**Background**
A regional authority for technical colleges buys robots by public tender for teaching, materials testing and light handling. It needs a small six-axis industrial arm that students can learn on and college technicians can maintain. The controller cabinet is a separate lot. About 300 arms a year are expected.

**Goals**
- Reach 905 mm from the base axis to the wrist centre.
- Carry 5 kg anywhere, its centre up to 100 mm ahead of the tool face; 7 kg at most, within limits the maker states.
- Joint speeds from base to flange: 148, 148, 178, 166, 178 and 225°/s.
- Travel: base ±150°; shoulder 115° forward, 90° back; elbow 45° down, 180° up from square; wrist ±140°, ±115° and ±160°.
- Repeat a position within ±0.1 mm.
- Hold its pose when power fails, and restart without re-referencing after ten weeks unpowered.
- If control fails at full speed with 5 kg, the base, shoulder and elbow must come to rest without breaking a structural part.
- Technicians must be able to replace worn drive parts with hand tools.

**Constraints**
- At most 70 kg, including everything bolted to the bench, and 450 mm square on it.
- Benches have four M12 threads on a 305 mm square.
- Tools fit ISO 9409-1-63-4-M6. They need 24 V and three signals through a five-pole A-coded M12 connector, and 6 bar air through a 4 mm tube, both within 200 mm of the wrist centre.
- Controller cables end in MIL-DTL-5015 plugs, sizes 28-21 and 22-14.
- Indoor workshops with dust; cleaned with a damp cloth. No motor, wiring or transmission may lie exposed.
- The maker is a medium-sized machinery builder with machining, sheet-metal work, welding, painting and assembly. Its usual suppliers cover castings, forgings, mouldings, rubber, gears, heat treatment, surface finishing and electronics.

# The design

**What 5 kg at full stretch asks**

The lengths are 25 mm from base axis to shoulder axis, 460 mm of upper arm and 420 mm of forearm: 905 mm. The tool face lies 116 mm further on, so the load hangs 460 + 420 + 116 + 100 = 1,096 mm from the shoulder (J2).

- Load at J2: 5 × 9.81 × 1.096 = 54 N m. The arm's own weight adds about 108 N m by estimate, so J2 must hold 162 N m.
- 7 kg in the same place needs 183 N m. That load therefore gets a restricted range.
- J1 lifts no weight, but must swing about 16 kg m².

**Two cheeks, folded motors**

| Choice | Taken | Alternative | Why it loses |
|---|---|---|---|
| J2, J3, J5 | link between two cheeks: drive right, wiring left | one-sided joint, wiring through a hollow gear | the wiring runs through the belt loop, so every belt change means unplugging it |
| Motor at J2 | across the shoulder below the axis, with a belt | in line with the gear | 58 + 145 = 203 mm to one side, against 111 mm over the cover |
| Gears | strain wave | planetary, 3 arcmin of play | 0.8 mm at 905 mm |
| Links | aluminium castings | iron castings | 2.7 times the weight at equal walls |

J1 and J4 turn along the line of the wiring. They need hollow gears, and there the harder belt change is accepted.

**Six drives**

All motors run at 3,000 rpm and have a 24 V brake and a multi-turn encoder.

| Joint | Motor | Belt teeth, motor:gear | Gear size, ratio | Speed | Needed with 5 kg | Rated / peak |
|---|---|---|---|---|---|---|
| J1 | 750 W | 33:40 | 32, 100 | 148°/s | acceleration only | 137 / 333 N m |
| J2 | 750 W | 33:33 | 32, 120 | 150 | 162 N m | 178 / 459 |
| J3 | 400 W | 30:30 | 25, 100 | 180 | 58 | 87 / 204 |
| J4 | 150 W | 37:40 | 20, 100 | 166 | 12 | 33 / 82 |
| J5 | 100 W | 24:24 | 17, 100 | 180 | 12 | 16 / 37 |
| J6 | 100 W | none | 14, 80 | 225 | 5, load 100 mm aside | 10 / 30 |

At J1, 333 / 16 = 21 rad/s², so full speed takes about 0.12 s.

In each fork the gear alone locates the link. The left bearing slides on its stub with 0.02 mm of play, so it cannot fight the gear along the axis. Twelve M5 on a 132 mm circle pass J2's peak into the cheek: 459 / 0.066 / 12 = 580 N each.

**Keeping the belt over its bearings**

J2's peak pulls 459 / (120 × 0.7) / 0.0263 = 208 N in the belt, with 30% lost in the gear. Spans set to 120 N each stay tight. The resulting 240 N would bend an overhung shaft, so the pulley is a bell that reaches back over the bearing neck. The belt's middle then lies 3 mm outside the outer bearing's. With bearings 19 mm apart, that one carries 240 × 22 / 19 = 278 N, which gives about 20,000 h at full speed. J3 uses the same shaft.

**Halting a runaway arm**

J2 brings an estimated 67 J to its stop, and only 4 mm of travel is free. Stopping in 3.4 mm means 20 kN on average. On a face of 19 × 8 mm that is 130 MPa, far beyond rubber but right for soft aluminium to flow. So a 24 mm steel pin in the cheek meets a screwed-in crush block of 1050 in the hub. The force peaks at an estimated 22 kN, which the block's 22 mm wide foot passes to the casting at 22,000 / (22 × 8) = 125 MPa. A356 yields at about 85 MPa as cast and 165 in T6, so the castings must be T6; the model names no temper yet. J3 has the same in small. J5 gets polyurethane bumpers. At J1 two steel lugs meet through a rubber buffer, at an estimated 25 kN. J4 and J6 are limited in software.

**Wiring through five turning joints**

A line crosses a joint near its axis, held on both sides and loose between. It is clipped untwisted at mid-range, so both ends of travel twist it equally. J1 turns 170° over 474 mm: 359° a metre, against the cable's 360. The harness parts at in-line plugs in base and forearm. The tool's socket and air union sit on top of the forearm, 131 mm behind the wrist centre. A lithium cell behind the connector panel keeps the encoders' turn counts: 2.4 Ah / 0.3 mA = 8,000 h.

**Pieces for 300 arms a year**

| Pieces | Material | Process | What it asks of the shape |
|---|---|---|---|
| Base, shoulder, upper arm, elbow, forearm, wrist | A356 | sand cast, heat-treated to T6, milled, painted | 2 mm stock, 1.1° draft; cored rooms that no steel die could release |
| Covers, elbow cap | A356 | sand cast, rim faced | 3.5 mm walls, sunk screws |
| Mounting plate | 6061-T6 | milled | 382 mm square, 18 thick |
| J1 deck and table, carriers, J6 case | 6061-T6 | turned, drilled | pilots on one axis |
| Gear-side pulleys | 6061-T6 | turned, grooved | belt slips on from the open end |
| Motor plates | 6061-T6 | laser cut, bored | slots to tension the belt |
| Shafts, stubs, stop pins, J6 hub | 42CrMo4 | turned; shafts hardened and ground | |
| Tool flange | stainless 303 | turned, drilled | ISO pattern |
| Floor, panel, hatch | 5052-H32 | laser cut | flat |
| Gaskets | NBR | die cut | 1 mm squeezed to 0.8 |

Bought: motors, gears, belts, motor pulleys, bearings, seals, connectors, cables and screws.

**Build and service**

The base goes on its plate, then the J1 deck with gear and motor, the table and the shoulder. The J2 gear lies flush in the upper arm's hub, so the hub slides into the fork with 2.5 mm free on the right, and 1.5 mm on the left, where the bearing stands out 1 mm. Carrier, stub, stop pin, motor and belt follow from outside. J3 and J5 repeat this. Wiring is fed through as links join, and covers come last. The belts of J2, J3 and J5 are reached under one cover each.

**Check against the brief**

| Target | Verdict |
|---|---|
| Reach 905 mm | met |
| 5 kg anywhere | not shown: J2 162 of 178 N m by estimate; the links must be weighed, and may ask at most 178 - 54 = 124 |
| 7 kg at most | not shown: at J2 an estimated 172 of 178 N m, with the tool pointing down or the wrist centre at most 800 mm ahead of J1, and at J5 16 of 16; both must be measured, and these limits or the load's 100 mm cut if they come out higher |
| Speeds | met, see table |
| Travel | met: ±170°; 130° and 100°; 50° and 200°; ±160°, ±130°, ±180° |
| ±0.1 mm | to be tested |
| Holds pose without power | to be tested: six brakes, of which J2's must hold 172 / 120 = 1.4 N m |
| Ten weeks unpowered | met with a fresh cell: 1,680 of 8,000 h |
| Runaway stop | to be tested, with castings in T6 |
| Hand-tool service | missed in part: belts and motors yes, but J1's belt and motor with the arm off its plate and J4's with the forearm off, each belt with the harness unplugged; pressed-in bearings need a press, so carriers and J6 case are to be sold as spares with bearings and shaft or hub in; the stub bearings go in and out by hand with the hub warmed by 60 °C with a hot-air gun, which loosens them by 0.048 mm at J2 and 0.021 at J5, against 0.02 and 0.01 of press: to be tried on the first arm; the buyer has yet to be asked whether such spares, hoist and hot-air gun will do |
| 70 kg | met by estimate: 60.8 kg with plate |
| 450 mm square; bench threads | met: 382 mm; 305 mm square |
| Tool face and supplies | met: four M6 on 63 mm; socket and union 142 of 200 mm from the wrist centre |
| Controller plugs | met: sockets 28-21 and 22-14 |
| Nothing exposed | met: all runs inside castings and covers |
| Dust, damp cloth | to be tested; covers, hatch and connector panel have gaskets or foam, turning seams are plain gaps |
| 300 a year | suits sand casting and CNC machining |

Weak spots:
- A full-speed stop at J2 loads its stub bearing to 22 kN, against a static rating of 16.3. The bearing is renewed with the block.
- With 7 kg centred 100 mm out, J5 has nothing to spare: 15 N m plus about 1 for the wrist, of 16.
- Cable twist is at its limit. If the cables fail a twist test, J1, J2, J4 and J5 must be held to the brief's travel, which makes it 318° a metre at most.
- Switched off every night and weekend, the cell lasts little over a year. To keep ten weeks in hand it must be changed after 8,000 - 1,680 = 6,320 h switched off.
- The upper arm's cover bosses have no feeder of their own. The first casting must be cut open there.
- The brakes sit in the motors, so without its belt J2 or J3 falls. The manual, still to be written, must have that link hung in a hoist's sling before belt or motor is loosened. A belt that snaps at work drops it too. That stays open: the gear's input needs its own brake, or the buyer must be asked to keep people clear.
- For work on J1 the arm, about 54 kg without its plate, must be lifted off by hoist and laid down. The left cheek's crown has only 12 mm over the stop pin, too little for an M8 eye's 13 mm thread, so the shoulder takes one eye in the open saddle, 109 mm behind J2. Its seat is sunk into a sloping floor and milled 30 mm wide: at the front edge of a 22 mm one the floor would stand 5.4 mm high, where the eye's 36 mm ring is only 3.7 mm up, and the collar would not come down. With the arm stretched level ahead, its centre of mass lies an estimated (108 - 7) / (54 × 9.81) = 0.19 m ahead of J2. A sling in the hollow of the upper arm's underside, 256 mm ahead of J2, then takes 44 kg, and the eye 10 of the 140 it is rated for. Both must hang straight down from a lifting beam, and the eye must come out before the arm moves again; the manual must say so.

design.py (build123d, millimetres) builds the pieces and their assembly, and ends with product, the parts list, where each made piece names the folder of its shop programs. Its other words: bodies: what moves as one, the first standing still; joins: how the copies of a body hold; joints: a tree, each at 0 in the pose drawn; couples: gears, screws, belts and cables; cables: drawn only; order: each copy with the way it comes from, and how far; show: about six seconds of the product at work; stands: false if it is held, hung or bolted down; mounted: what a wall, door or bench holds; carries: the load of its use; yearly: how many are made in a year; spec: the ratings, loads, sizes and flows of such a product; drives: what moves each axis; tools: tool points with their payload. Part 1 of 5:

FILE: design.py
"""Six-axis industrial arm: 905 mm working radius, 5 kg rated, 7 kg at most.

Each link is drawn in its own frame: x ahead, z up, y across. Belts and gears lie on the
right (-y), the harness on the left (+y)."""

import math
from functools import cache
from typing import NamedTuple

from build123d import *


# ---------------------------------------------------------------- axes
J2_AHEAD, J2_HIGH = 25, 495  # J2 from the middle of the foot's underside
UPPER_ARM = 460  # J2 to J3
J4_OFFSET = 20  # J4 above J3
FOREARM = 420  # J3 to the wrist centre
HAND = 116  # wrist centre to the tool face
POSE = {"J1": -20, "J2": -21, "J3": 13, "J4": -10, "J5": 0, "J6": -9}  # from arm upright, forearm level
LIMITS = {"J1": (-170, 170), "J2": (-100, 130), "J3": (-200, 50), "J4": (-160, 160), "J5": (-130, 130), "J6": (-180, 180)}
SPEEDS = {"J1": 148, "J2": 148, "J3": 178, "J4": 166, "J5": 178, "J6": 225}
LAID = {joint: sum(ends) / 2 for joint, ends in LIMITS.items()}  # the joints are set so while the harness is laid and clipped, untwisted
PAYLOAD = 7

# ---------------------------------------------------------------- shop sizes
STOCK = 2  # left on a casting's machined faces
DRAFT = math.tan(math.radians(1.1))
WALL, COVER_WALL = 6, 3.5  # the corners of the cored rooms are drawn sharp
SLOT_EDGE, SLOT_CORNER = 4, 5  # the blends of a fork's slot, outside and inside
PRINT = 20  # length of a core's print
FIT, LARGE_FIT = 0.03, 0.15  # play of a spigot; the same in a milled seat over 100
GEAR_FIT, SLIDE = 0.04, 0.02  # play of a hat gear in its seat, and of a ring or dowel that must slide
PRESS, LARGE_PRESS = 0.01, 0.02  # interference; the same over 40, and of a dowel
SOFT_PRESS = 0.2  # that of a bumper or buffer
LEAD_IN = 0.5
EDGE_BREAK, EDGE_REACH = 0.4, 1.5  # the chamfer on cut edges that a hand meets; how far beside the edge its cutter's tip runs
SEAL_LEAD, SEAL_SLOPE = 1.3, math.tan(math.radians(25))  # the cone that opens a seal's lip begins so far under the shaft's diameter
GASKET, GASKET_GAP = 1, 0.8
FOAM, FOAM_GAP = 1.5, 1
PITCH = {3: 0.5, 4: 0.7, 5: 0.8, 6: 1, 8: 1.25, 10: 1.5, 12: 1.75}
CLEAR = {3: 3.4, 4: 4.5, 5: 5.5, 6: 6.6, 12: 13.5}
HEAD = {3: 5.5, 4: 7, 5: 8.5, 6: 10, 12: 18}
X, Y, Z = Vector(1, 0, 0), Vector(0, 1, 0), Vector(0, 0, 1)
RIGHT, LEFT = Rot(90, 0, 0), Rot(-90, 0, 0)  # these turn a piece's z to -y, +y,
AHEAD, DOWN = Rot(0, 90, 0), Rot(180, 0, 0)  # +x and -z
ON = (Align.CENTER, Align.CENTER, Align.MIN)


class Holes(NamedTuple):
    """Equal holes: their mouths, the way out of them, and how they are cut (drilled, tapped, reamed, bored, milled)."""
    at: list
    out: Vector
    d: float
    depth: float
    kind: str = "drilled"
    through: bool = True
    fine: float = 0  # the pitch of a fine thread

    @property
    def pitch(self):
        return self.fine or PITCH[self.d]


class Turned(NamedTuple):
    """A turned form: (diameter, z where it ends) for each step outside and inside, rising from start."""
    start: float
    outside: list
    inside: list = ()
    edge: float = LEAD_IN
    cone: tuple = ()  # the diameter and z at which a seal's lead-in begins


def play(d):
    return LARGE_FIT if d > 100 else FIT


def press(d):
    return LARGE_PRESS if d > 40 else PRESS


def ring(d, n, start=0, centre=(0, 0)):
    """n points on a circle."""
    return [polar(d / 2, start + 360 * k / n, centre) for k in range(n)]


def polar(r, angle, centre=(0, 0)):
    return (centre[0] + r * math.cos(math.radians(angle)), centre[1] + r * math.sin(math.radians(angle)))


def corners(a, b, centre=(0, 0)):
    return [(centre[0] + i * a, centre[1] + j * b) for i, j in ((1, 1), (-1, 1), (-1, -1), (1, -1))]


def at_x(x, points):
    return [Vector(x, y, z) for y, z in points]


def at_y(y, points):
    return [Vector(x, y, z) for x, z in points]


def at_z(z, points):
    return [Vector(x, y, z) for x, y in points]


AXIS = [(0, 0)]


def zero_mark(x, y, z, out=X):
    """One of the two dimples that line up when a joint is at zero. Those of J3 to J6 lie on top."""
    return Holes([Vector(x, y, z) + out * 0.5], out, 3, 2, "drilled", False)


# ---------------------------------------------------------------- servo motors
class Motor(NamedTuple):
    watts: int
    frame: float
    length: float
    brake: float  # its share of the length
    encoder: float
    pilot: float
    pcd: float
    screw: int
    screws: int
    shaft: float
    shaft_length: float
    key: float
    socket: tuple  # height, width, length
    grams: int


LARGE_SOCKET, SMALL_SOCKET, PLUG_GRIP = (10, 14.4, 12), (7, 8.4, 10), 8
M750 = Motor(750, 80, 145, 36, 22, 70, 90, 6, 4, 19, 35, 6, LARGE_SOCKET, 3000)
M400 = Motor(400, 60, 128, 32, 20, 50, 70, 5, 4, 14, 30, 5, LARGE_SOCKET, 1700)
M150 = Motor(150, 40, 108, 26, 16, 30, 46, 4, 2, 8, 25, 3, SMALL_SOCKET, 780)
M100 = Motor(100, 40, 90, 26, 16, 30, 46, 4, 2, 8, 20, 3, SMALL_SOCKET, 620)
MOTOR_FLANGE, MOTOR_PILOT, MOTOR_SHOULDER = 6, 2.5, 3.5
POWER_D, ENCODER_D = {LARGE_SOCKET: 6, SMALL_SOCKET: 5}, 4.5  # a motor's two leads
TIE, TIE_HEAD, TIE_AT = (3.6, 1.2), (6.4, 6.2, 4.6), 7  # a cable tie holds both to the motor, this far ahead of their plugs


# ---------------------------------------------------------------- belts
class Tooth(NamedTuple):
    """A round-tooth belt and its pulleys' grooves."""
    pitch: float
    width: float
    face: float
    flange: float
    hub: float
    back: float  # outside the pitch line
    land: float  # inside it
    groove: tuple  # radius, depth, and the radius of the tips beside it
    cog: tuple  # the belt's tooth: radius, height, and the radius of its roots


HTD5 = Tooth(5, 14, 15, 1.5, 8, 1.17, 0.57, (1.56, 2.16, 0.5), (1.49, 2.06, 0.43))  # HTD 5M
HTD3 = Tooth(3, 6, 7.2, 1, 5, 0.8, 0.38, (0.91, 1.28, 0.3), (0.87, 1.17, 0.26))  # HTD 3M
HTD3_WIDE = HTD3._replace(width=9, face=10, groove=(1.02, *HTD3.groove[1:]))  # its grooves are opened for a 2 mm cutter
TOOTH_FLANK = 7  # degrees


class Belt(NamedTuple):
    tooth: Tooth
    gear_teeth: int
    motor_teeth: int
    teeth: int

    @property
    def span(self):
        """Distance between the pulleys."""
        free = self.tooth.pitch * (self.teeth - (self.gear_teeth + self.motor_teeth) / 2) / 2
        step = pitch_radius(self.tooth, self.gear_teeth - self.motor_teeth)
        return (free + math.sqrt(free ** 2 - 2 * step ** 2)) / 2


def pitch_radius(tooth, teeth):
    return tooth.pitch * teeth / (2 * math.pi)


def other_leg(span, leg):
    return math.sqrt(span ** 2 - leg ** 2)


BELT1, BELT2, BELT3 = Belt(HTD5, 40, 33, 64), Belt(HTD5, 33, 33, 96), Belt(HTD5, 30, 30, 110)
BELT4, BELT5 = Belt(HTD3_WIDE, 40, 37, 67), Belt(HTD3, 24, 24, 135)


# ---------------------------------------------------------------- strain wave gears
class Hollow(NamedTuple):
    """A closed unit with a hollow input shaft; z = 0 is its flange's seat."""
    size: int
    ratio: int
    d: float
    flange: float
    pcd: float
    screw: int
    body: float
    depth: float
    out_z: float
    out_d: float
    out_pcd: float
    out_screws: int
    out_screw: int
    in_z: float
    in_d: float
    in_pcd: float
    in_screw: int
    bore: float


GEAR1 = Hollow(32, 100, 147, 11, 132, 5, 115, 32.5, 25, 97, 72, 12, 5, -39.5, 54, 45, 4, 36)
GEAR4 = Hollow(20, 100, 95, 8, 84, 3, 74, 25.5, 19, 62, 46, 8, 4, -31.5, 34, 27.5, 3, 21)
OUT_PILOT = 3  # how far a link sits over a unit's output


class Hat(NamedTuple):
    """A unit with a hat flexspline and a crossed roller bearing; z = 0 is the hat's face."""
    size: int
    ratio: int
    d: float
    ring: float
    length: float
    pcd: float
    spline: float
    spline_pcd: float
    screw: int
    cord: float  # bore of the O-ring under its brim

    @property
    def mesh(self):
        return self.size * 2.54


GEAR2, GEAR3 = Hat(32, 120, 142, 27, 42, 132, 110, 100, 5, 118), Hat(25, 100, 110, 22, 34, 102, 85, 76, 4, 90)
GEAR5 = Hat(17, 100, 80, 13.5, 18.5, 74, 60, 52, 3, 64)
GEAR_SCREWS, GEAR_START = 12, 15


# ---------------------------------------------------------------- the three forks: distances from the middle plane
class Input(NamedTuple):
    """An input shaft and its bearings; distances run outward from the circular spline's face."""
    seat: float  # under wave generator and pulley
    collar: float
    seal: tuple  # bore, outside, width
    bearing: tuple  # the same
    wave: float  # where the wave generator's hub ends
    inner: float  # where the bearings begin
    spacer: float  # between them
    teeth: float  # where the pulley's teeth begin
    end: float  # under the washer that holds the pulley
    tooth: Tooth
    key: tuple  # width, length, depth in the shaft
    screw: int
    washer: tuple
    clip: tuple  # groove, thickness

    @property
    def outer(self):
        return self.inner + 2 * self.bearing[2] + self.spacer

    @property
    def land(self):
        """The outside of what bears on an inner ring."""
        return self.bearing[0] + 3.2


BIG_INPUT = Input(14, 17, (17, 30, 7), (15, 28, 7), -17, 9, 12, 27, 49, HTD5, (5, 12, 3), 5, (5.3, 20, 1.2), (29.4, 1.2))
SMALL_INPUT = Input(8, 11, (11, 17, 4), (8, 19, 6), -12, 5, 0, 21, 27, HTD3, (2, 8, 1.2), 3, (3.2, 12, 1), (20, 1))
NECK_WALL, NECK_LIP = 4, 1.5  # a carrier's, round the bearings and beyond the circlip
BELL, BELL_FLOOR, BELL_HUB, BELL_RIM = 38, 39, 24, 4  # the pulleys of J2 and J3 reach back over the neck, so that the belt pulls beside the outer bearing
INNER_SPACER = Turned(0, [(BIG_INPUT.land, BIG_INPUT.spacer)], [(BIG_INPUT.bearing[0] + 0.1, BIG_INPUT.spacer)], 0.2)
OUTER_SPACER = Turned(0, [(BIG_INPUT.bearing[1] - 0.1, BIG_INPUT.spacer)], [(BIG_INPUT.bearing[1] - 4, BIG_INPUT.spacer)], 0.2)


class Stub(NamedTuple):
    name: str
    number: int  # its bearing's
    bearing: tuple
    pilot: float
    d: float
    flange: float
    pcd: float
    screws: int
    screw: int
    bore: float
    reach: float  # from its seat to the bearing


STUB2 = Stub("J2 stub", 6912, (60, 85, 13), 68, 88, 4, 78, 6, 4, 50, 11)
STUB3 = Stub("Support stub", 6910, (50, 72, 12), 58, 78, 4, 68, 6, 4, 42, 11.5)
STUB5 = Stub("J5 stub", 6805, (25, 37, 7), 31, 48, 3, 40, 4, 3, 20, 11)


class Fork(NamedTuple):
    hub: float  # side of the link that turns
    cheek: float  # inside of the cheek
    seat: float  # under carrier, stub and motor plate
    seam: float  # under the cover
    gear: Hat
    input: Input
    stub: Stub
    spigot: float  # the carrier's, in the cheek
    d: float
    flange: float
    pcd: float
    floor: float
    ports: float  # between its two grease ports


FORK2 = Fork(46, 48.5, 58, 75, GEAR2, BIG_INPUT, STUB2, 118, 143, 6, 132, 10, 68)
FORK3 = Fork(52, 54, 64, 76, GEAR3, BIG_INPUT, STUB3, 92, 111, 6, 102, 10, 56)
FORK5 = Fork(45, 46.5, 56, 56, GEAR5, SMALL_INPUT, STUB5, 66, 83, 4, 75, 6, 36)
SPLINE_PILOT = 2.5  # how far a carrier sits over its circular spline
WEB = 8  # a cheek's inner wall
CORD, CORD_GROOVE = 1.5, (2.1, 1.15)  # O-rings; groove width and depth
SPOT = 20  # the cutter's mark on a cast pad


class Stop(NamedTuple):
    """A steel pin in the top of the left cheek. It runs in a lane in the hub, with a crush block or a bumper at each end."""
    fork: Fork
    r: float
    pin: float
    reach: float  # into the lane
    seat: float  # under its head
    puller: int  # the thread that draws it
    past: float  # degrees from the limit to the first touch
    stroke: float  # from there to the lane's end

    @property
    def tip(self):
        return self.pin - SLIDE

    @property
    def depth(self):
        return self.reach + LANE_ROOM


class Crush(NamedTuple):
    """A block of soft aluminium, renewed after a crash: the pin upsets its nose, and its wide foot spares the casting."""
    thick: float
    nose: tuple  # length, width
    foot: tuple


# The blocks of J2 and J3 halt the falling arm and its motor's rotor from full speed, with 5 kg at full stretch, before the lane ends.
# The links then still stand apart. After such a crash at J2 the stub's bearing is renewed with the block.
STOPS = {"J2": Stop(FORK2, 64, 24, 8.5, 72, 8, 0.5, 4), "J3": Stop(FORK3, 51, 18, 7.5, 72, 8, 0.5, 4), "J5": Stop(FORK5, 36, 10, 4.5, 56, 4, 1, 1)}
CRUSH = {"J2": Crush(8, (20, 19), (12, 22)), "J3": Crush(6, (15, 9), (11, 16))}
CRUSH_LEAN, CRUSH_CORNER, CRUSH_PLAY = 15, 4.5, 0.2  # a block leans inward, along the lane's chord; its pocket's corners, and the play beside its foot
CRUSH_SCREW, CRUSH_SUNK = 5, 3.2  # from the foot's end; under its face
BUMPER = (10, 5)  # those of J5
LANE_ROOM, STOP_HEAD, STOP_PAD, STOP_BOSS = 1.5, (4, 3), 9, 16  # head, pad and boss: by how much they are wider than the pin


def past_limits(joint, extra):
    """Both angles in the hub that lie so many degrees past the pin's first touch."""
    return 90 + LIMITS[joint][0] - STOPS[joint].past - extra, 90 + LIMITS[joint][1] + STOPS[joint].past + extra


def lane_ends(joint):
    return past_limits(joint, math.degrees(STOPS[joint].stroke / STOPS[joint].r))


def bumper_spots(joint):
    stop = STOPS[joint]
    return [polar(stop.r, angle) for angle in past_limits(joint, 2 * math.degrees(math.asin((stop.tip + BUMPER[0]) / 4 / stop.r)))]


def crush_end(joint):
    return STOPS[joint].pin / 2 + CRUSH[joint].nose[0] + CRUSH[joint].foot[0]


def crush_places(joint):
    """On the floors of both pockets, under the pin as it first touches; x runs along the block."""
    stop = STOPS[joint]
    return [
        LEFT * Rot(0, 0, -angle) * Pos(stop.r, 0, stop.fork.hub - CRUSH[joint].thick) * Rot(0, 0, side * (90 + CRUSH_LEAN))
        for side, angle in zip((1, -1), past_limits(joint, 0))
    ]


def lane_holes(joint):
    """A bumper's seat opens into the lane by less than its width, and so holds it."""
    stop = STOPS[joint]
    ends = {"lane ends": Holes(at_y(stop.fork.hub, [polar(stop.r, angle) for angle in lane_ends(joint)]), Y, stop.pin + 0.2, stop.depth, "milled", False)}
    if joint in CRUSH:
        spots = [(place * Pos(crush_end(joint) - CRUSH_SCREW, 0)).position for place in crush_places(joint)]
        return {**ends, "block screws": Holes(spots, Y, 3, 7, "tapped")}
    return {**ends, "bumper seats": Holes(at_y(stop.fork.hub, bumper_spots(joint)), Y, BUMPER[0], stop.depth, "milled", False)}


def stop_bore(joint, centre):
    stop = STOPS[joint]
    return Holes(at_y(stop.seat, [polar(stop.r, 90, centre)]), Y, stop.pin, stop.seat - stop.fork.cheek, "bored" if stop.pin > 12 else "reamed")


def clip_rise(d):
    return d / 2 + 1.5


def clip_reach(d):
    return d / 2 + 8


def clip_screw(d):
    return 6 if d > 24 else 5


def cheek_holes(fork, centre):
    """Seats and threads for the carrier on the right and the stub on the left."""
    stub, thick, here = fork.stub, fork.seat - fork.cheek, [centre]
    return {
        "carrier bore": Holes(at_y(-fork.seat, here), -Y, fork.spigot, thick, "bored"),
        "carrier screws": Holes(at_y(-fork.seat, ring(fork.pcd, GEAR_SCREWS, GEAR_START, centre)), -Y, fork.gear.screw, thick, "tapped"),
        "stub bore": Holes(at_y(fork.seat, here), Y, stub.pilot, thick, "bored"),
        "stub screws": Holes(at_y(fork.seat, ring(stub.pcd, stub.screws, 0, centre)), Y, stub.screw, thick, "tapped"),
    }


def hub_holes(fork, mouth, web):
    """Seats and threads in the link that turns: gear on the right, bearing on the left."""
    gear, floor, (_, d, wide) = fork.gear, fork.hub - fork.gear.length, fork.stub.bearing
    return {
        "gear seat": Holes(at_y(-mouth, AXIS), -Y, gear.d + GEAR_FIT, mouth - floor, "bored", False),
        "gear screws": Holes(at_y(-floor, ring(gear.pcd, GEAR_SCREWS, GEAR_START)), -Y, gear.screw, web, "tapped"),
        "bearing seat": Holes(at_y(fork.hub, AXIS), Y, d - press(d), fork.hub - fork.seat + fork.stub.reach + wide, "bored", False),
    }


def cord_seat(fork):
    """The web is the lid of a hat gear's grease room. This step in it holds the O-ring under the brim, inside the screws."""
    return Holes(at_y(fork.gear.length - fork.hub, AXIS), -Y, fork.gear.cord + 2 * CORD + 0.1, CORD_GROOVE[1], "milled", False)


# ---------------------------------------------------------------- mounting plate and base
PLATE, PLATE_T, PLATE_R = 382, 18, 58
FOOT, FOOT_T, FOOT_R, FOOT_BOLT = 260, 20, 25, 110
FOOT_PAD, FOOT_RELIEF, FOOT_SPOT = 86, 3, (26, 1)
DOWEL, FOOT_PINS = (6, 20), [(92, 121), (-92, -121)]
# The first is a diamond pin with its lands across the line of the two: it only clocks the foot, and lets their distance be 0.11 off.
DIAMOND_HEAD, DIAMOND_LAND, DIAMOND_FLANK = 5.97, 1.5, 30
DIAMOND_COLLAR, DIAMOND_SEAT = (8, 2), (9, 2.3)  # its collar is shut in between plate and foot
PLATE_HOLES = {
    "ring holes": Holes(at_z(PLATE_T, ring(356, 20)), Z, 11, PLATE_T),
    "bench bolts": Holes(at_z(PLATE_T, corners(152.5, 152.5)), Z, CLEAR[12], PLATE_T),
    "locating holes": Holes(at_z(PLATE_T, ring(264, 4)), Z, 8, PLATE_T),
    "foot bolts": Holes(at_z(PLATE_T, corners(FOOT_BOLT, FOOT_BOLT)), Z, 12, PLATE_T, "tapped"),
    "foot pins": Holes(at_z(PLATE_T, FOOT_PINS), Z, DOWEL[0] - LARGE_PRESS, PLATE_T, "reamed"),
    "collar seat": Holes(at_z(PLATE_T, FOOT_PINS[:1]), Z, *DIAMOND_SEAT, "milled", False),
}
COLUMN_R, COLUMN_FOOT_R, COLUMN_HIGH, COLUMN_BLEND = 122.5, 126, 241.5, 8
BOX_BACK, BOX_HALF, BOX_HIGH, BOX_R, BOX_WALL, BOX_EDGE, BOX_BLEND = -131, 65, 205, 25, 8, 8, 10
WINDOW, WINDOW_Z = (88, 140, 10), 112
PANEL, PANEL_T = (118, 172, 18), 4
PANEL_SCREWS = [(y, z) for y in (-50, 50) for z in (-75, 0, 75)]
DECK_Z, DECK_T, DECK_D, LEDGE_R, LEDGE_T = 222, 14, 230, 101, 12
DECK_SCREWS, DECK_PIN = ring(216, 12, 15), [(0, 108)]
FLOOR_Z, FLOOR_T, FLOOR_D, FLOOR_SCREWS = 8, 3, 236, ring(218, 4, 45)
BASE_EARTH, BASE_EARTH_Z, EARTH_BOSS = polar(108, 210), 198, 16  # a boss under the ledge
BASE_EARTH_HOLE = Holes(at_z(BASE_EARTH_Z, [BASE_EARTH]), -Z, 4, 8, "tapped", False)
BASE_HOLES = {
    "floor recess": Holes(at_z(0, AXIS), -Z, FLOOR_D, FLOOR_Z, "milled", False),
    "floor screws": Holes(at_z(FLOOR_Z, FLOOR_SCREWS), -Z, 4, 12, "tapped"),
    "foot bolts": Holes(at_z(0, corners(FOOT_BOLT, FOOT_BOLT)), -Z, CLEAR[12], FOOT_T),
    "foot pins": Holes(at_z(0, FOOT_PINS), -Z, DOWEL[0] + SLIDE, FOOT_T, "reamed"),
    "deck seat": Holes(at_z(COLUMN_HIGH, AXIS), Z, DECK_D, COLUMN_HIGH - DECK_Z, "bored", False),
    "deck screws": Holes(at_z(DECK_Z, DECK_SCREWS), Z, 6, LEDGE_T + 7, "tapped"),
    "deck pin": Holes(at_z(DECK_Z, DECK_PIN), Z, DOWEL[0] - LARGE_PRESS, LEDGE_T + 7, "reamed"),
    "panel screws": Holes(at_x(BOX_BACK, [(y, WINDOW_Z + z) for y, z in PANEL_SCREWS]), -X, 4, BOX_WALL, "tapped"),
    "zero notch": Holes(at_z(COLUMN_HIGH, [(COLUMN_R, 0)]), Z, 3, 5, "milled", False),
}


class Socket(NamedTuple):
    """A box socket to MIL-DTL-5015."""
    at: tuple
    shell: float  # behind the flange
    thread: float
    flange: float
    thick: float
    holes: float
    screw: int
    rings: tuple  # contacts round the middle one


# The panel's frame: z points into the base
POWER_SOCKET = Socket((-21, -45), 41.3, 44.4, 50.8, 3.2, 39.7, 4, (6, 12, 18))  # shell size 28
SIGNAL_SOCKET = Socket((25.5, -45), 31.8, 34.9, 41.3, 3, 31.8, 3, (6, 12))  # shell size 22
BOARD, BOARD_T, BOARD_AT, BOARD_POST = (84, 60, 3), 1.6, (0, 36), 10
BOARD_SCREWS = corners(38, 26)  # plated holes: the brass standoffs bond the encoders' screens to bare seats on the earthed panel
BOARD_PLUGS = [(x, y) for y in (17, 6, -5) for x in (-17.5, 17.5)]  # encoders 1 to 6
BOARD_LINK, BOARD_CELL = (0, -20), (33, -15)
CELL, CELL_CLIP, EARTH_SCREW = (14.5, 50), (0, 2), (-36, -6)
CELL_CLIP_D = 14  # it pinches the cell
AIR_IN, AIR_THREAD, TOOL_THREAD = (37, -14), (12, 1), (16, 1.5)  # the union for the tool's air; its thread, and that of the tool's socket

# ---------------------------------------------------------------- J1
GEAR1_Z = DECK_Z + DECK_T
PLATE_80, POST = 6, (10, 55)  # motor plate's thickness; hexagon posts
PLATE_80_OUTLINE = [(-44, -62), (18, -62), (40, -34), (40, 34), (18, 62), (-44, 62)]
PLATE_80_SLOTS = [(x, y) for x in (-32, 8) for y in (-54, 54)]
SLOT = 3  # travel for tensioning a belt
MOTOR1_Z = DECK_Z - POST[1] - PLATE_80
BELT_OUT = FORK2.hub + BIG_INPUT.teeth - FORK2.seat  # a 750 W motor's face to its pulley's teeth
POSTS = [(BELT1.span + x, y) for x, y in PLATE_80_SLOTS]
BRIDGE, BRIDGE_X, BRIDGE_POST, CLIP1_D = (20, 156, 6), -36, 68, 26  # it holds the harness below the length that twists
BRIDGE_Z, BRIDGE_POSTS = DECK_Z - 2 * POST[1] - BRIDGE[2], [(BRIDGE_X, side * BRIDGE_POST) for side in (1, -1)]
CLIP1_Y, RUN1_X, RUN1, DECK_EARTH = 12, BRIDGE_X + clip_reach(CLIP1_D), BRIDGE_Z - POST[1] - clip_rise(CLIP1_D), (-70, -40)  # the clip hangs on a post
# In-line plugs, each a mated pair: width, height, length. The harness parts at them when the belt of J1 or J4 is changed.
COUPLINGS = {
    "Power coupling": (14, 10, 34), "Tool coupling": (10, 7.5, 25),
    "J6 power coupling": (10, 7.5, 25), "J6 encoder coupling": (13, 7.5, 25), "Socket coupling": (10, 7.5, 25),
}
EAR, EAR_BARB, EAR_PLAY = (1.8, 0.8, 10), 0.6, 0.2  # a panel coupling's two snap ears: how far they stand out, thickness, length
# Two sheets on the bridge's edges, measured from its middle: the front one carries the plugs, the rear one keeps slack leads off the belt.
BRIDGE_SHEET, PLUG_PLATE, PLUG_PLATE_AT, PLUG_PLATE_SCREWS = 2, (66, 48, 4), (50, -18), [(26, 0), (56, 0)]
BASE_COUPLINGS = {"J2": (30, -16), "J3": (50, -31), "J4": (50, -16), "J5": (70, -31), "J6": (70, -16), "tool": (30, -31)}
GUARD, GUARD_AT, GUARD_SCREWS = (110, 96, 8), (0, 42), [(-35, 0), (35, 0)]
BRIDGE_HOLES = {"clip post": Holes(at_z(BRIDGE[2], [(0, CLIP1_Y)]), Z, 6, BRIDGE[2], "tapped")}
BRIDGE_EDGE_HOLES = {
    name: Holes(at_x(side * BRIDGE[0] / 2, [(y, BRIDGE[2] / 2) for y, _ in points]), X * side, 3, 7.5, "tapped", False)
    for name, side, points in (("plug plate", 1, PLUG_PLATE_SCREWS), ("guard", -1, GUARD_SCREWS))
}
# The stop: a steel lug under the table meets a like one on the deck, through the buffer at 171 degrees and bare at 174.
LUG_R, LUG_HALF, LUG_HIGH = 90, 3, 9  # its middle; half its angle
LUG_FOOT, LUG_CORNER, LUG_PLAY, LUG_SCREWS = (24, 44, 8), 7, 0.05, [(-6, 15), (-6, -15)]
LUG_HOLES = {"screws": Holes(at_z(0, LUG_SCREWS), Z, 6, LUG_FOOT[2], "tapped")}
BUFFER_HALF, BUFFER_END, BUFFER_HIGH = 6, 4, 8  # half its angle; its wall at the lug's two ends
DECK_LUG_SCREWS, TABLE_LUG_SCREWS = ([(side * (LUG_R + x), y) for x, y in LUG_SCREWS] for side in (-1, 1))
DECK = Turned(0, [(DECK_D - LARGE_FIT, DECK_T)], [(GEAR1.body + 2 * FIT, DECK_T)])
DECK_HOLES = {
    "base screws": Holes(at_z(DECK_T, DECK_SCREWS), Z, CLEAR[6], DECK_T),
    "base pin": Holes(at_z(DECK_T, DECK_PIN), Z, DOWEL[0] + 0.05, DECK_T, "reamed"),
    "gear screws": Holes(at_z(DECK_T, ring(GEAR1.pcd, GEAR_SCREWS, GEAR_START)), Z, GEAR1.screw, DECK_T, "tapped"),
    "posts": Holes(at_z(DECK_T, POSTS + BRIDGE_POSTS), Z, 6, DECK_T, "tapped"),
    "lug screws": Holes(at_z(DECK_T, DECK_LUG_SCREWS), Z, CLEAR[6], DECK_T),
    "earth screw": Holes(at_z(DECK_T, [DECK_EARTH]), Z, 4, DECK_T, "tapped"),
}
OUT1_Z = GEAR1_Z + GEAR1.out_z
TABLE_Z, TABLE_SEAT, TABLE_TOP, TABLE_D, TABLE_PILOT = 246, 256, 270, 224, 184
TABLE_SCREWS, TABLE_PIN = [polar(104, a + b) for a in (90, 270) for b in (-30, -10, 10, 30)], [(0, -104)]
SLEEVE1_D, SLEEVE1_SCREWS = 33, ring(48, 3, 60)
TABLE = Turned(
    TABLE_Z, [(TABLE_D, TABLE_SEAT), (TABLE_PILOT - LARGE_FIT, TABLE_TOP)],
    [(GEAR1.d + 3, OUT1_Z - OUT_PILOT), (GEAR1.out_d + FIT, OUT1_Z), (SLEEVE1_D + 0.1, TABLE_TOP)]
)
TABLE_HOLES = {
    "gear screws": Holes(at_z(TABLE_TOP, ring(GEAR1.out_pcd, GEAR1.out_screws, GEAR_START)), Z, CLEAR[5], TABLE_TOP - OUT1_Z),
    "sleeve screws": Holes(at_z(TABLE_TOP, SLEEVE1_SCREWS), Z, 3, TABLE_TOP - OUT1_Z, "tapped"),
    "shoulder screws": Holes(at_z(TABLE_SEAT, TABLE_SCREWS), Z, 6, TABLE_SEAT - TABLE_Z, "tapped"),
    "shoulder pin": Holes(at_z(TABLE_SEAT, TABLE_PIN), Z, DOWEL[0] - LARGE_PRESS, TABLE_SEAT - TABLE_Z, "reamed"),
    "lug screws": Holes(at_z(TABLE_TOP, TABLE_LUG_SCREWS), Z, CLEAR[6], TABLE_TOP - TABLE_Z - LUG_FOOT[2]),
}
SLEEVE_FLANGE = 3
SLEEVE1 = Turned(-100, [(SLEEVE1_D, 0), (58, SLEEVE_FLANGE)], [(28, SLEEVE_FLANGE)], 0.8)
SLEEVE1_HOLES = {"screws": Holes(at_z(SLEEVE_FLANGE, SLEEVE1_SCREWS), Z, CLEAR[3], SLEEVE_FLANGE)}

# ---------------------------------------------------------------- shoulder
SKIRT_Z, SHOULDER_STEP, CHEEK2_R, CHEEK2_FLAT, CHEEK2_DOME = 242.5, 266, 88, 67, 43
SHOULDER_ROWS = [  # height, rear, front, half width of the straight part, half width, fullness
    (SKIRT_Z - STOCK, -COLUMN_R, COLUMN_R, 0, COLUMN_R, 2),
    (280, -122, 118, 4, 122.5, 2.04),
    (320, -118, 108, 16, 122, 2.1),
    (360, -110, 95, 32, 120, 2.2),
    (400, -99, 89, 48, 117, 2.3),
    (430, -90, 93, 58, 115, 2.35),
    (462, -80, 106, 64, 113.2, 2.4),
    (J2_HIGH, -68.5, J2_AHEAD + CHEEK2_R, CHEEK2_FLAT, 111, 2.4),
]
SADDLE = [(-125, 378), (14, 403), (135, 332), (135, 605), (-125, 605)]  # the fork's slot, with the ramp for reaching down
SADDLE_R = 30  # its ridge
LIFT_X, LIFT_SEAT, LIFT_SPOT, LIFT_HALF = -84, 382, 30, 19  # an M8 lifting eye in the open saddle behind J2; its seat's width, which clears the eye's ring; half the width of the boss under it
MOTOR2 = (-20, J2_HIGH - other_leg(BELT2.span, J2_AHEAD + 20))
MOTOR2_SCREWS = [(MOTOR2[0] + y, MOTOR2[1] + x) for x, y in PLATE_80_SLOTS]
MOTOR2_WINDOWS = {-1: [(-64, 291), (24, 291), (24, 387), (-64, 387)], 1: [(-64, 291), (70, 291), (70, 363), (26, 387), (-64, 387)]}
J2 = (J2_AHEAD, J2_HIGH)
SHOULDER_COVER_SCREWS = [(85, 277), (97, 470), (-67, 462), (-88, 277)]
RUN2, CLIP2, CLIP2_D, EARTH2 = 76, (33, 418), 22, (-10, 400)  # the harness under the left cover
BOSS = 18  # cast pads under plates


def pad_holes(side, top, seat, points):
    return Holes(at_y(side * top, points), Y * side, SPOT, top - seat, "milled", False)


def cover_holes(fork, points, screw, depth, through=False):
    return {
        f"{name} cover screws": Holes(at_y(side * fork.seam, points), Y * side, screw, depth, "tapped", through)
        for name, side in (("right", -1), ("left", 1))
    }


def pocket_holes(fork, centre, joint):
    """Spot faces for carrier, stub and stop, and the stop's bore."""
    deep, stop = fork.seam - fork.seat, STOPS[joint]
    return {
        "carrier seat": Holes(at_y(-fork.seam, [centre]), -Y, fork.d + 2, deep, "milled", False),
        "stub seat": Holes(at_y(fork.seam, [centre]), Y, fork.stub.d + 1, deep, "milled", False),
        "stop pad": Holes(at_y(fork.seam, [polar(stop.r, 90, centre)]), Y, stop.pin + STOP_PAD, fork.seam - stop.seat, "milled", False),
        "stop bore": stop_bore(joint, centre),
    }


CLIP2_AT, CLIP2_SEAT = (CLIP2[0] + clip_reach(CLIP2_D), CLIP2[1]), RUN2 - clip_rise(CLIP2_D)
SHOULDER_HOLES = {
    "skirt": Holes(at_z(SKIRT_Z, AXIS), -Z, TABLE_D + 4, TABLE_SEAT - SKIRT_Z, "milled", False),
    "pilot": Holes(at_z(TABLE_SEAT, AXIS), -Z, TABLE_PILOT, TABLE_TOP - TABLE_SEAT + 2, "bored", False),
    "table screws": Holes(at_z(TABLE_SEAT, TABLE_SCREWS), -Z, CLEAR[6], SHOULDER_STEP - TABLE_SEAT),
    "table pin": Holes(at_z(TABLE_SEAT, TABLE_PIN), -Z, DOWEL[0] + 0.05, SHOULDER_STEP - TABLE_SEAT, "reamed"),
    "eye seat": Holes(at_z(LIFT_SEAT + 7, [(LIFT_X, 0)]), Z, LIFT_SPOT, 7, "milled", False),
    "lifting eye": Holes(at_z(LIFT_SEAT, [(LIFT_X, 0)]), Z, 8, 16, "tapped", False),
    **pocket_holes(FORK2, J2, "J2"),
    "motor pads": pad_holes(-1, FORK2.seam, FORK2.seat, MOTOR2_SCREWS),
    "clip and earth pads": pad_holes(1, FORK2.seam, CLIP2_SEAT, [CLIP2_AT, EARTH2]),
    **cheek_holes(FORK2, J2),
    "motor screws": Holes(at_y(-FORK2.seat, MOTOR2_SCREWS), -Y, 6, FORK2.seat - FORK2.cheek, "tapped"),
    "clip screw": Holes(at_y(CLIP2_SEAT, [CLIP2_AT]), Y, 5, 10, "tapped", False),
    "earth screw": Holes(at_y(CLIP2_SEAT, [EARTH2]), Y, 4, 8, "tapped", False),
    **cover_holes(FORK2, SHOULDER_COVER_SCREWS, 4, 10),
    "J1 zero mark": zero_mark(COLUMN_R, 0, SKIRT_Z + 3),
    "J2 zero mark": zero_mark(J2_AHEAD + CHEEK2_R - 1, FORK2.seat + 2, J2_HIGH),
}

# ---------------------------------------------------------------- upper arm
HUB_R, CHEEK3_R = 87.5, 71
ARM_FRONT_R, ARM_REAR_R = 660, 2400  # the hollow flanks
ARM_LOW, ARM_BLEND = 184, 12  # middle of the fork's round lower end, and its blend into the neck
ARM_WALL, ARM_EDGE = 7, 2.5
ARM_RELIEF = 0.7  # the bevel inside that blend, as a share of its radius
FORK3_FLOOR, FORK3_FLOOR_R = 353, 32
HUB_WEB, HUB_SIDE = 10, 14
J3 = (0, UPPER_ARM)
MOTOR3 = (-12, UPPER_ARM - other_leg(BELT3.span, 12))
PLATE_60, PLATE_60_SIZE, PLATE_60_SLOTS = 6, (124, 68), corners(52, 24)
MOTOR3_SCREWS = [(MOTOR3[0] + y, MOTOR3[1] + x) for x, y in PLATE_60_SLOTS]
ARM_COVER_SCREWS = [(59.5, 450), (34.5, 318), (35.5, 185), (-60.5, 185), (-56.5, 318), (-60, 450)]
ARM_COVER = (38, 50, 2.15)  # depth, width of the curve, fullness
RUN3, CLIP3, CLIP3_D, EARTH3 = 81, (-28, 205), 20, (22, 207)  # the clip lies midway between J2 and J3, by the harness's length
HARNESS_WINDOW = (48, 100, 14, (-12, 196))  # under the motor's
CLIP3_AT, CLIP3_SEAT = (CLIP3[0] - clip_reach(CLIP3_D), CLIP3[1]), RUN3 - clip_rise(CLIP3_D)
HUB_MOUTH = FORK2.hub - GEAR2.length + 8
ARM_HOLES = {
    **hub_holes(FORK2, HUB_MOUTH, HUB_WEB),
    "cord seat": cord_seat(FORK2),
    **lane_holes("J2"),
    **pocket_holes(FORK3, J3, "J3"),
    "motor pads": pad_holes(-1, FORK3.seam, FORK3.seat, MOTOR3_SCREWS),
    "clip and earth pads": pad_holes(1, FORK3.seam, CLIP3_SEAT, [CLIP3_AT, EARTH3]),
    **cheek_holes(FORK3, J3),
    "motor screws": Holes(at_y(-FORK3.seat, MOTOR3_SCREWS), -Y, 5, FORK3.seat - FORK3.cheek, "tapped"),
    "clip screw": Holes(at_y(CLIP3_SEAT, [CLIP3_AT]), Y, 5, 10, "tapped", False),
    "earth screw": Holes(at_y(CLIP3_SEAT, [EARTH3]), Y, 4, 8, "tapped", False),
    **cover_holes(FORK3, ARM_COVER_SCREWS, 4, 10),
    "J2 zero notch": Holes(at_y(FORK2.hub, [(HUB_R - 1, 0)]), Y, 3, 7, "milled", False),
    "J3 zero mark": zero_mark(0, FORK3.cheek + 6, UPPER_ARM + CHEEK3_R - 1, Z),
}

# ---------------------------------------------------------------- elbow housing and J4
NOSE_R, NOSE_END, ELBOW_BACK = 52, 126, -64
BARREL_R, BARREL_BLEND = 71.5, 8  # it lies between the cheeks, and the nose grows out of it
ELBOW_ROWS = [  # along x: bottom, top, half width of the straight part, half width, fullness; the straight part and fullness of the upper half
    (ELBOW_BACK - STOCK, -62, 56, 30, 58, 3, (30, 3)),
    (-35, -69, 68, 34, 62, 3, (26, 2.7)),
    (0, -72, 72, 36, 64, 3, (14, 2.3)),
    (32, -69, 72, 28, 62, 2.8, (3, 2.1)),
    (62, -61, 72, 16, 58, 2.5, (0, 2)),
    (88, -46, 72, 5, 53.5, 2.15, (0, 2)),
    (108, -35, 72, 0, NOSE_R, 2, (0, 2)),
    (NOSE_END + STOCK, J4_OFFSET - NOSE_R, J4_OFFSET + NOSE_R, 0, NOSE_R, 2, (0, 2)),
]
J4 = (0, J4_OFFSET)
ELBOW_WEB, ELBOW_SIDE, BULKHEAD, NOSE_RIM = 8, 13, (57, 63), 13
MOTOR4_Y, MOTOR4_X, PLATE_40 = 13.5, 51, 4
MOTOR4 = (MOTOR4_Y, J4_OFFSET - other_leg(BELT4.span, MOTOR4_Y))
PLATE_J4_OUTLINE = [(-32, -20), (37, -23), (37, -10.5), (21, -10.5), (21, 20), (-32, 20)]
PLATE_J4_SLOTS = [(-25.5, 11), (-25.5, -11), (30, -17)]
MOTOR4_SCREWS = [(MOTOR4[0] - y, MOTOR4[1] + x) for x, y in PLATE_J4_SLOTS]
MOTOR4_PADS = [(y + dy, z + dz) for (y, z), (dy, dz) in zip(MOTOR4_SCREWS, ((1.5, 3.5), (-1.5, 3.5), (-3, 0)))]  # set in, clear of the walls
BELT4_X = 64  # where the teeth begin
PEEP_X, PEEP_D, PLUG_WALL = 82, 30, 5  # a plugged hole in the top, to see and pluck the belt
PEEP_SEAT, PEEP_SUNK = PEEP_D + 6, 3.5
PEEP_RIM = 1  # what the bevel leaves of the seat's wall
PEEP_Z = J4_OFFSET + NOSE_R - PEEP_SUNK
CLIP4_X, CLIP4_D, EARTH4 = 19, 16, (28, 36)  # the clip on the gear's web, and the earth screw in the bulkhead
CLIP4_AT, CLIP4_SEAT = (CLIP4_X, J4_OFFSET - clip_reach(CLIP4_D)), ELBOW_WEB + GEAR3.length - FORK3.hub + 1
CAP, CAP_Z, CAP_DOME = (103, 114, 27), -3, (15, 22, 2.2)
CAP_SCREWS = corners(45, 28)
ELBOW_HOLES = {
    **hub_holes(FORK3, FORK3.hub, ELBOW_WEB),
    "cord seat": cord_seat(FORK3),
    **lane_holes("J3"),
    "nose bore": Holes(at_x(NOSE_END, [J4]), X, GEAR4.body + FIT, NOSE_RIM, "bored"),
    "nose screws": Holes(at_x(NOSE_END, ring(GEAR4.pcd, GEAR_SCREWS, GEAR_START, J4)), X, 3, 7.5, "tapped", False),
    "cap screws": Holes(at_x(ELBOW_BACK, [(y, CAP_Z + z) for y, z in CAP_SCREWS]), -X, 3, 7, "tapped", False),
    "motor pads": Holes(at_x(MOTOR4_X, MOTOR4_PADS), -X, SPOT, PLATE_40, "milled", False),
    "plug seat": Holes(at_z(PEEP_Z + PEEP_SUNK + 1, [(PEEP_X, 0)]), Z, PEEP_SEAT, PEEP_SUNK + 1, "milled", False),
    "plug hole": Holes(at_z(PEEP_Z, [(PEEP_X, 0)]), Z, PEEP_D, PLUG_WALL, "milled"),
    "J3 zero mark": zero_mark(0, FORK3.hub - 8, 70, Z),
    "J4 zero mark": zero_mark(NOSE_END - 4, 0, J4_OFFSET + NOSE_R, Z),
}
ELBOW_INSIDE_HOLES = {
    "motor screws": Holes(at_x(MOTOR4_X + PLATE_40, MOTOR4_SCREWS), -X, 4, BULKHEAD[1] - MOTOR4_X - PLATE_40, "tapped"),
    "earth screw": Holes(at_x(BULKHEAD[0], [EARTH4]), -X, 4, BULKHEAD[1] - BULKHEAD[0], "tapped"),
    "clip screw": Holes(at_y(CLIP4_SEAT, [CLIP4_AT]), Y, 5, 10, "tapped", False),  # it ends in a boss, short of the grease
}

# ---------------------------------------------------------------- forearm
FOREARM_HALF, FOREARM_BACK, FOREARM_BACK_R, FORK5_FLOOR = 54, -260, 38, -110
COLLAR_END = NOSE_END + 1.5 - FOREARM
OUT4_X = NOSE_END + GEAR4.out_z - FOREARM
FOREARM_WEB, COLLAR_BORE, PLUG_D = 9, 97, 58
FOREARM_COVER_SCREWS = [(x, z) for x in (-36, -214) for z in (-45.5, 45.5)]
FOREARM_COVER = (26, 35, 2.2)
MOTOR5 = (-BELT5.span, 0)
PLATE_J5_SIZE, PLATE_J5_SLOTS = (82, 54), corners(34, 20)
MOTOR5_SCREWS = [(MOTOR5[0] + x, z) for x, z in PLATE_J5_SLOTS]
CLIP5, CLIP5_D, EARTH5 = (-120, 0), 13, [(-182, 40), (-166, 40)]
# A plate across the left window carries the clip that ends J4's twist, and on its tongue three in-line plugs
CLIP_PLATE, CLIP_PLATE_X, CLIP_PLATE_SCREWS, RUN4_Z = (88, 14, 3), -203, [(0, 37), (0, -37)], -5
CLIP_PLATE_HOLES = {"clip screw": Holes(at_z(CLIP_PLATE[2], [(0, -RUN4_Z - clip_reach(CLIP4_D))]), Z, 5, CLIP_PLATE[2], "tapped")}
FOREARM_COUPLINGS, TONGUE_TIE_X, TONGUE_Z = ("J6 power coupling", "J6 encoder coupling", "Socket coupling"), -162, 1
TONGUE, RUN4 = (TONGUE_TIE_X + 8 - CLIP_PLATE_X, sum(COUPLINGS[name][1] for name in FOREARM_COUPLINGS)), FORK5.seam + CLIP_PLATE[2] + clip_rise(CLIP4_D)
PORT_X, PORT_Y, PORT_Z, PORT_WALL = -131, 14, FOREARM_HALF - 2, 8  # the tool's socket and its air union, on top
CLIP5_AT, RUN5 = (CLIP5[0], -clip_reach(CLIP5_D)), FORK5.seam + clip_rise(CLIP5_D)
# A steel ring on a back-faced seat spreads the eight screws' 53 kN over the web at 38 MPa. At 4.2 kN a screw, friction holds 116 N m of J4's 82.
CLAMP_RING_D, CLAMP_RING_T, CLAMP_RING_PILOT = 56, 4, 34
FOREARM_PIN, FOREARM_PIN_AT = (5, 14), ring(GEAR4.out_pcd, 1, 180 / GEAR4.out_screws)  # it keeps J4's zero; on the gear's output
SLEEVE4, SLEEVE4_BUSH = (20, 0.5, 105), (23, 3.5, 2.5, 19.5)  # a drawn tube: outside, wall, length; the bush on each end: outside, grip, lip, free bore
SLEEVE4_BORE = SLEEVE4[0] - 2 * SLEEVE4[1]
CLAMP_RING = Turned(
    1 - FOREARM_WEB, [(SLEEVE4[0] + 4, -3), (CLAMP_RING_PILOT - FIT, 0), (CLAMP_RING_D, CLAMP_RING_T)],
    [(SLEEVE4[0] + 0.05, CLAMP_RING_T)], 0.8
)
CLAMP_RING_HOLES = {"screws": Holes(at_z(CLAMP_RING_T, ring(GEAR4.out_pcd, GEAR4.out_screws)), Z, CLEAR[4], CLAMP_RING_T)}
CLAMP_RING_SEAT = Holes(at_x(OUT4_X + FOREARM_WEB + STOCK + 1, AXIS), X, CLAMP_RING_D + 1, STOCK + 1, "milled", False)
FOREARM_HOLES = {
    "collar": Holes(at_x(COLLAR_END, AXIS), -X, COLLAR_BORE, OUT4_X - OUT_PILOT - COLLAR_END, "milled", False),
    "pilot": Holes(at_x(OUT4_X - OUT_PILOT, AXIS), -X, GEAR4.out_d + FIT, OUT_PILOT, "bored", False),
    "ring bore": Holes(at_x(OUT4_X, AXIS), -X, CLAMP_RING_PILOT, FOREARM_WEB, "bored"),
    "gear screws": Holes(at_x(OUT4_X, ring(GEAR4.out_pcd, GEAR4.out_screws)), -X, CLEAR[4], FOREARM_WEB),
    "gear pin": Holes(at_x(OUT4_X, [(y, -x) for x, y in FOREARM_PIN_AT]), -X, FOREARM_PIN[0] + SLIDE, FOREARM_WEB, "reamed"),
    **cheek_holes(FORK5, (0, 0)),
    "motor screws": Holes(at_y(-FORK5.seat, MOTOR5_SCREWS), -Y, 4, FORK5.seat - FORK5.cheek, "tapped"),
    "clip screw": Holes(at_y(FORK5.seam, [CLIP5_AT]), Y, 5, FORK5.seam - FORK5.cheek, "tapped"),
    "earth and plate screws": Holes(at_y(FORK5.seam, EARTH5 + [(CLIP_PLATE_X, z) for _, z in CLIP_PLATE_SCREWS]), Y, 4, FORK5.seam - FORK5.cheek, "tapped"),
    "stop bore": stop_bore("J5", (0, 0)),
    **cover_holes(FORK5, FOREARM_COVER_SCREWS, 3, 6),
    "port seats": Holes(at_z(PORT_Z + 3, [(PORT_X, PORT_Y), (PORT_X, -PORT_Y)]), Z, 22, 3, "milled", False),
    "tool socket": Holes(at_z(PORT_Z, [(PORT_X, PORT_Y)]), Z, TOOL_THREAD[0], PORT_WALL, "tapped", fine=TOOL_THREAD[1]),
    "air union": Holes(at_z(PORT_Z, [(PORT_X, -PORT_Y)]), Z, AIR_THREAD[0], PORT_WALL, "tapped", fine=AIR_THREAD[1]),
    "J4 zero mark": zero_mark(COLLAR_END + 4, 0, NOSE_R, Z),
    "J5 zero mark": zero_mark(0, FORK5.seam - 3.5, FOREARM_HALF - 1, Z),
}
PORT_MOUTHS = FOREARM_HOLES["port seats"]._replace(at=at_z(FOREARM_HALF - PORT_Y * DRAFT, [(PORT_X, PORT_Y), (PORT_X, -PORT_Y)]))  # in the drafted top

# ---------------------------------------------------------------- wrist and J6: distances ahead of the wrist centre
WRIST_R, WRIST_CROWN, WRIST_BLEND, WRIST_WALL, WRIST_WEB, WRIST_SIDE = 52.5, 4, 13, 5, 5, 9
FLANGE_D, FLANGE_T = 80, 18  # ISO 9409-1-63-4-M6
FLANGE_BACK, WRIST_END = HAND - FLANGE_T, HAND - FLANGE_T - 1

CROSSED, CROSSED_X = (30, 55, 10), 82
CROSSED_END = CROSSED_X + CROSSED[2]
CASE_D, CASE_FLANGE, CASE_SEAT, CASE_SCREWS = 60, 72, 86, ring(66, 8, 22.5)
CUP_RATIO, CUP_X, SPLINE_X, SPLINE, CUP_MESH, CUP_BOSS = 80, 79, 60.5, (50, 6), 35.6, (23, 11, 3)  # a cup set of size 14
SPLINE_SCREWS, CUP_SCREWS, HUB_SCREWS = ring(44, 6, 15), ring(17, 6), ring(28, 8, 22.5)
MOTOR6_X, HUB_D, HUB_END, HUB_SEAL = 47, 36, 102, (36, 47, 4)  # the seal goes on over a fitting cone, which is then lifted off the hub
HUB_THREAD, HUB_PLUG = (8, 1), 8  # a taper plug to DIN 906, set with sealant, shuts the driver's way through the hub
SPLINE_CORD, SPLINE_CORD_SEAT = (37, 1), (39.1, 0.75)  # the O-ring between circular spline and case
NIP = 0.2  # left open under the retainer and between hub and clamp disc, so that the screws squeeze the bearing's rings
CASE_END, DISC_END = CROSSED_END + 1, CROSSED_X + 3
CASE_CORD_X = CASE_END + NIP - CORD_GROOVE[1]  # under the O-ring round the retainer's spigot
FLANGE_PIN, FLANGE_PIN_AT = (3, 8), [(0, 9)]  # it clocks the tool flange on its hub
HATCH_X, HATCH, HATCH_T = -52, (80, 74, 8), 2  # in the barrel's back, for the motor's plugs
HATCH_WINDOW, HATCH_WINDOW_Y, HATCH_SCREWS = (55, 56, 6), 5.5, corners(28, 32.5)
EARTH6, EARTH6_POCKET = (-27, 22), (12, 7)  # under the hatch
WRIST_HOLES = {
    **hub_holes(FORK5, FORK5.hub, WRIST_WEB),
    **lane_holes("J5"),
    "nose recess": Holes(at_x(WRIST_END, AXIS), X, CASE_FLANGE + 0.5, WRIST_END - CASE_SEAT, "milled", False),
    "nose bore": Holes(at_x(CASE_SEAT, AXIS), X, CASE_D, 12, "bored"),
    "nose screws": Holes(at_x(CASE_SEAT, CASE_SCREWS), X, 3, 8, "tapped", False),
    "hatch screws": Holes(at_x(HATCH_X, HATCH_SCREWS), -X, 3, 6, "tapped", False),
    "earth pocket": Holes(at_x(HATCH_X, [EARTH6]), -X, *EARTH6_POCKET, "milled", False),
    "earth screw": Holes(at_x(HATCH_X + EARTH6_POCKET[1], [EARTH6]), -X, 4, 7.2, "tapped", False),
    "J5 zero mark": zero_mark(0, FORK5.hub - 4, WRIST_R - 1.5, Z),
    "J6 zero mark": zero_mark(WRIST_END - 3, 0, FLANGE_D / 2, Z),
}
GEAR_CASE = Turned(
    SPLINE_X - SPLINE_PILOT, [(CASE_D - 2, CASE_SEAT - 10), (CASE_D - FIT, CASE_SEAT), (CASE_FLANGE, CASE_END)],
    [
        (SPLINE[0] + FIT, SPLINE_X), (SPLINE_CORD_SEAT[0], SPLINE_X + SPLINE_CORD_SEAT[1]), (SPLINE_CORD[0], SPLINE_X + 3), (38, CROSSED_X - 2),
        (47, CROSSED_X), (CROSSED[1] - PRESS, CASE_CORD_X), (CROSSED[1] + 2 * CORD_GROOVE[0], CASE_END)
    ], 0.2
)
GEAR_CASE_HOLES = {
    "wrist screws": Holes(at_z(CASE_END, CASE_SCREWS), Z, CLEAR[3], CASE_END - CASE_SEAT),
    "spline screws": Holes(at_z(SPLINE_X, SPLINE_SCREWS), -Z, 3, 7.5, "tapped", False),
}
RETAINER = Turned(
    CROSSED_END, [(CROSSED[1] - 0.05, CASE_END + NIP), (CASE_FLANGE, WRIST_END)], [(44.5, WRIST_END - HUB_SEAL[2]), (HUB_SEAL[1], WRIST_END)], 0.3
)
RETAINER_HOLES = {"screws": Holes(at_z(WRIST_END, CASE_SCREWS), Z, CLEAR[3], WRIST_END - CASE_END - NIP)}
OUTPUT_HUB = Turned(DISC_END + NIP, [(CROSSED[0] + PRESS, CROSSED_END), (HUB_D - FIT, HUB_END)], (), 0.3)
OUTPUT_HUB_HOLES = {
    "plug": Holes(at_z(HUB_END, AXIS), Z, HUB_THREAD[0], HUB_END - OUTPUT_HUB.start, "tapped", fine=HUB_THREAD[1]),
    "flange screws": Holes(at_z(HUB_END, HUB_SCREWS), Z, 4, 7, "tapped", False),
    "flange pin": Holes(at_z(HUB_END, FLANGE_PIN_AT), Z, FLANGE_PIN[0] - LARGE_PRESS, FLANGE_PIN[1] / 2, "reamed", False),
    "cup screws": Holes(at_z(OUTPUT_HUB.start, CUP_SCREWS), -Z, 4, 8.5, "tapped", False),
}
CLAMP_DISC = Turned(CUP_X - 2.5, [(CUP_BOSS[1] - FIT, CUP_X), (HUB_D, CROSSED_X), (CROSSED[0] - SLIDE, DISC_END)], (), 0.3)
CLAMP_DISC_HOLES = {
    "screws": Holes(at_z(DISC_END, CUP_SCREWS), Z, CLEAR[4], DISC_END - CUP_X),
    "way for the driver": Holes(at_z(DISC_END, AXIS), Z, CLEAR[6], DISC_END - CLAMP_DISC.start),
}
CUP_WASHER_T = 1.5
ADAPTER_FACE = SPLINE_X - SPLINE[1]
WAVE_SEAL = (14, 22, 3)  # it runs on the wave generator's hub, and keeps the grease from the motor
ADAPTER = Turned(
    MOTOR6_X, [(CASE_D - 2, ADAPTER_FACE + SPLINE_PILOT)],
    [
        (M100.pilot + FIT, MOTOR6_X + MOTOR_PILOT + 0.5), (WAVE_SEAL[1] - 3, ADAPTER_FACE - WAVE_SEAL[2]), (WAVE_SEAL[1], ADAPTER_FACE),
        (SPLINE[0] + FIT, ADAPTER_FACE + SPLINE_PILOT)
    ], 0.3
)
ADAPTER_SUNK, ADAPTER_CORD = 3.3, 36.5
ADAPTER_HOLES = {
    "counterbores": Holes(at_z(MOTOR6_X, SPLINE_SCREWS), -Z, 6, ADAPTER_SUNK, "milled", False),
    "spline screws": Holes(at_z(MOTOR6_X + ADAPTER_SUNK, SPLINE_SCREWS), -Z, CLEAR[3], ADAPTER_FACE - MOTOR6_X - ADAPTER_SUNK),
    "motor screws": Holes(at_z(MOTOR6_X, ring(M100.pcd, 2, 45)), -Z, 4, ADAPTER_FACE - MOTOR6_X, "tapped"),
}
RECESS_D, RECESS_X, FLANGE_SUNK, FLANGE_LANE = 40, HAND - 6, 4, (21, 36.5, 3)
TOOL_FLANGE = Turned(FLANGE_BACK, [(FLANGE_D, HAND)], [(HUB_D, HUB_END), (0, RECESS_X), (RECESS_D, HAND)], 0.8)
TOOL_FLANGE_HOLES = {
    "counterbores": Holes(at_z(RECESS_X, HUB_SCREWS), Z, 8, FLANGE_SUNK, "milled", False),
    "hub screws": Holes(at_z(RECESS_X - FLANGE_SUNK, HUB_SCREWS), Z, CLEAR[4], RECESS_X - FLANGE_SUNK - HUB_END),
    "centre mark": Holes(at_z(RECESS_X, AXIS), Z, 3, 1, "drilled", False),
    "tool screws": Holes(at_z(HAND, ring(63, 4, 45)), Z, 6, 10, "tapped", False),
    "tool pin": Holes(at_z(HAND, ring(63, 1, 180)), Z, 6, 8, "reamed", False),
    "hub pin": Holes(at_z(HUB_END, FLANGE_PIN_AT), -Z, FLANGE_PIN[0] + SLIDE, FLANGE_PIN[1] / 2 + 0.5, "reamed", False),
    "zero mark": zero_mark(-FLANGE_D / 2, 0, FLANGE_BACK + 5, -X),
}
FLANGE_MOUTHS = ("counterbores", "tool screws", "tool pin")  # these are chamfered


# ================================================================ forms that the pieces share
def eased(points, edge, cone=()):
    """An anticlockwise outline with its outside corners chamfered; at cone the chamfer is a seal's lead-in."""
    out = []
    for a, b, c in zip(points[-1:] + points, points, points[1:] + points[:1]):
        u, v = Vector(*a) - Vector(*b), Vector(*c) - Vector(*b)
        deep = long = min(edge, u.length / 2.5, v.length / 2.5)
        if cone and b[1] == cone[1]:
            deep = b[0] - cone[0] / 2
            long = deep / SEAL_SLOPE
        if b[0] > 0 and v.cross(u).Z > 0:
            out += [(b[0] + w.X * deep, b[1] + w.Y * long) for w in (u.normalized(), v.normalized())]
        else:
            out.append(b)
    return out


def stairs(start, steps):
    ends = [start] + [z for _, z in steps]
    return [(d / 2, z) for k, (d, _) in enumerate(steps) for z in ends[k:k + 2]]


def half_sections(form):
    """A turned form's half section, as an outline of (radius, z)."""
    inside = form.inside or [(0, form.outside[-1][1])]
    return eased(stairs(form.start, form.outside) + stairs(form.start, inside)[::-1], form.edge, form.cone)


def revolved(points):
    """The solid that an outline of (radius, z) sweeps about z."""
    return Solid.revolve(Face(Wire.make_polygon([(r, 0, z) for r, z in points])), 360, Axis.Z)


def tube(inner, outer, z0, z1):
    return revolved([(inner / 2, z0), (outer / 2, z0), (outer / 2, z1), (inner / 2, z1)])


def block(x0, x1, y0, y1, z0, z1):
    return Solid.make_box(abs(x1 - x0), abs(y1 - y0), abs(z1 - z0), Plane((min(x0, x1), min(y0, y1), min(z0, z1))))


def layer(y0, y1):
    """All that lies between two planes across the robot."""
    return block(-700, 700, y0, y1, -700, 700)


def round_y(centre, side, points):
    """A form of (radius, distance from the middle plane) about an axis across the robot."""
    return Pos(centre[0], 0, centre[1]) * (LEFT if side > 0 else RIGHT) * revolved([(0, points[0][1]), *points, (0, points[-1][1])])


def round_x(centre, points):
    """A form of (radius, x) about an axis along the link."""
    return Pos(0, *centre) * AHEAD * Rot(0, 0, 90) * revolved([(0, points[0][1]), *points, (0, points[-1][1])])


def bosses(points, side, d, y0, y1):
    """Round pads that narrow from y0 to y1."""
    return [round_y(p, side, [(d / 2 + abs(y1 - y0) * 2 * DRAFT, y0), (d / 2, y1)]) for p in points]
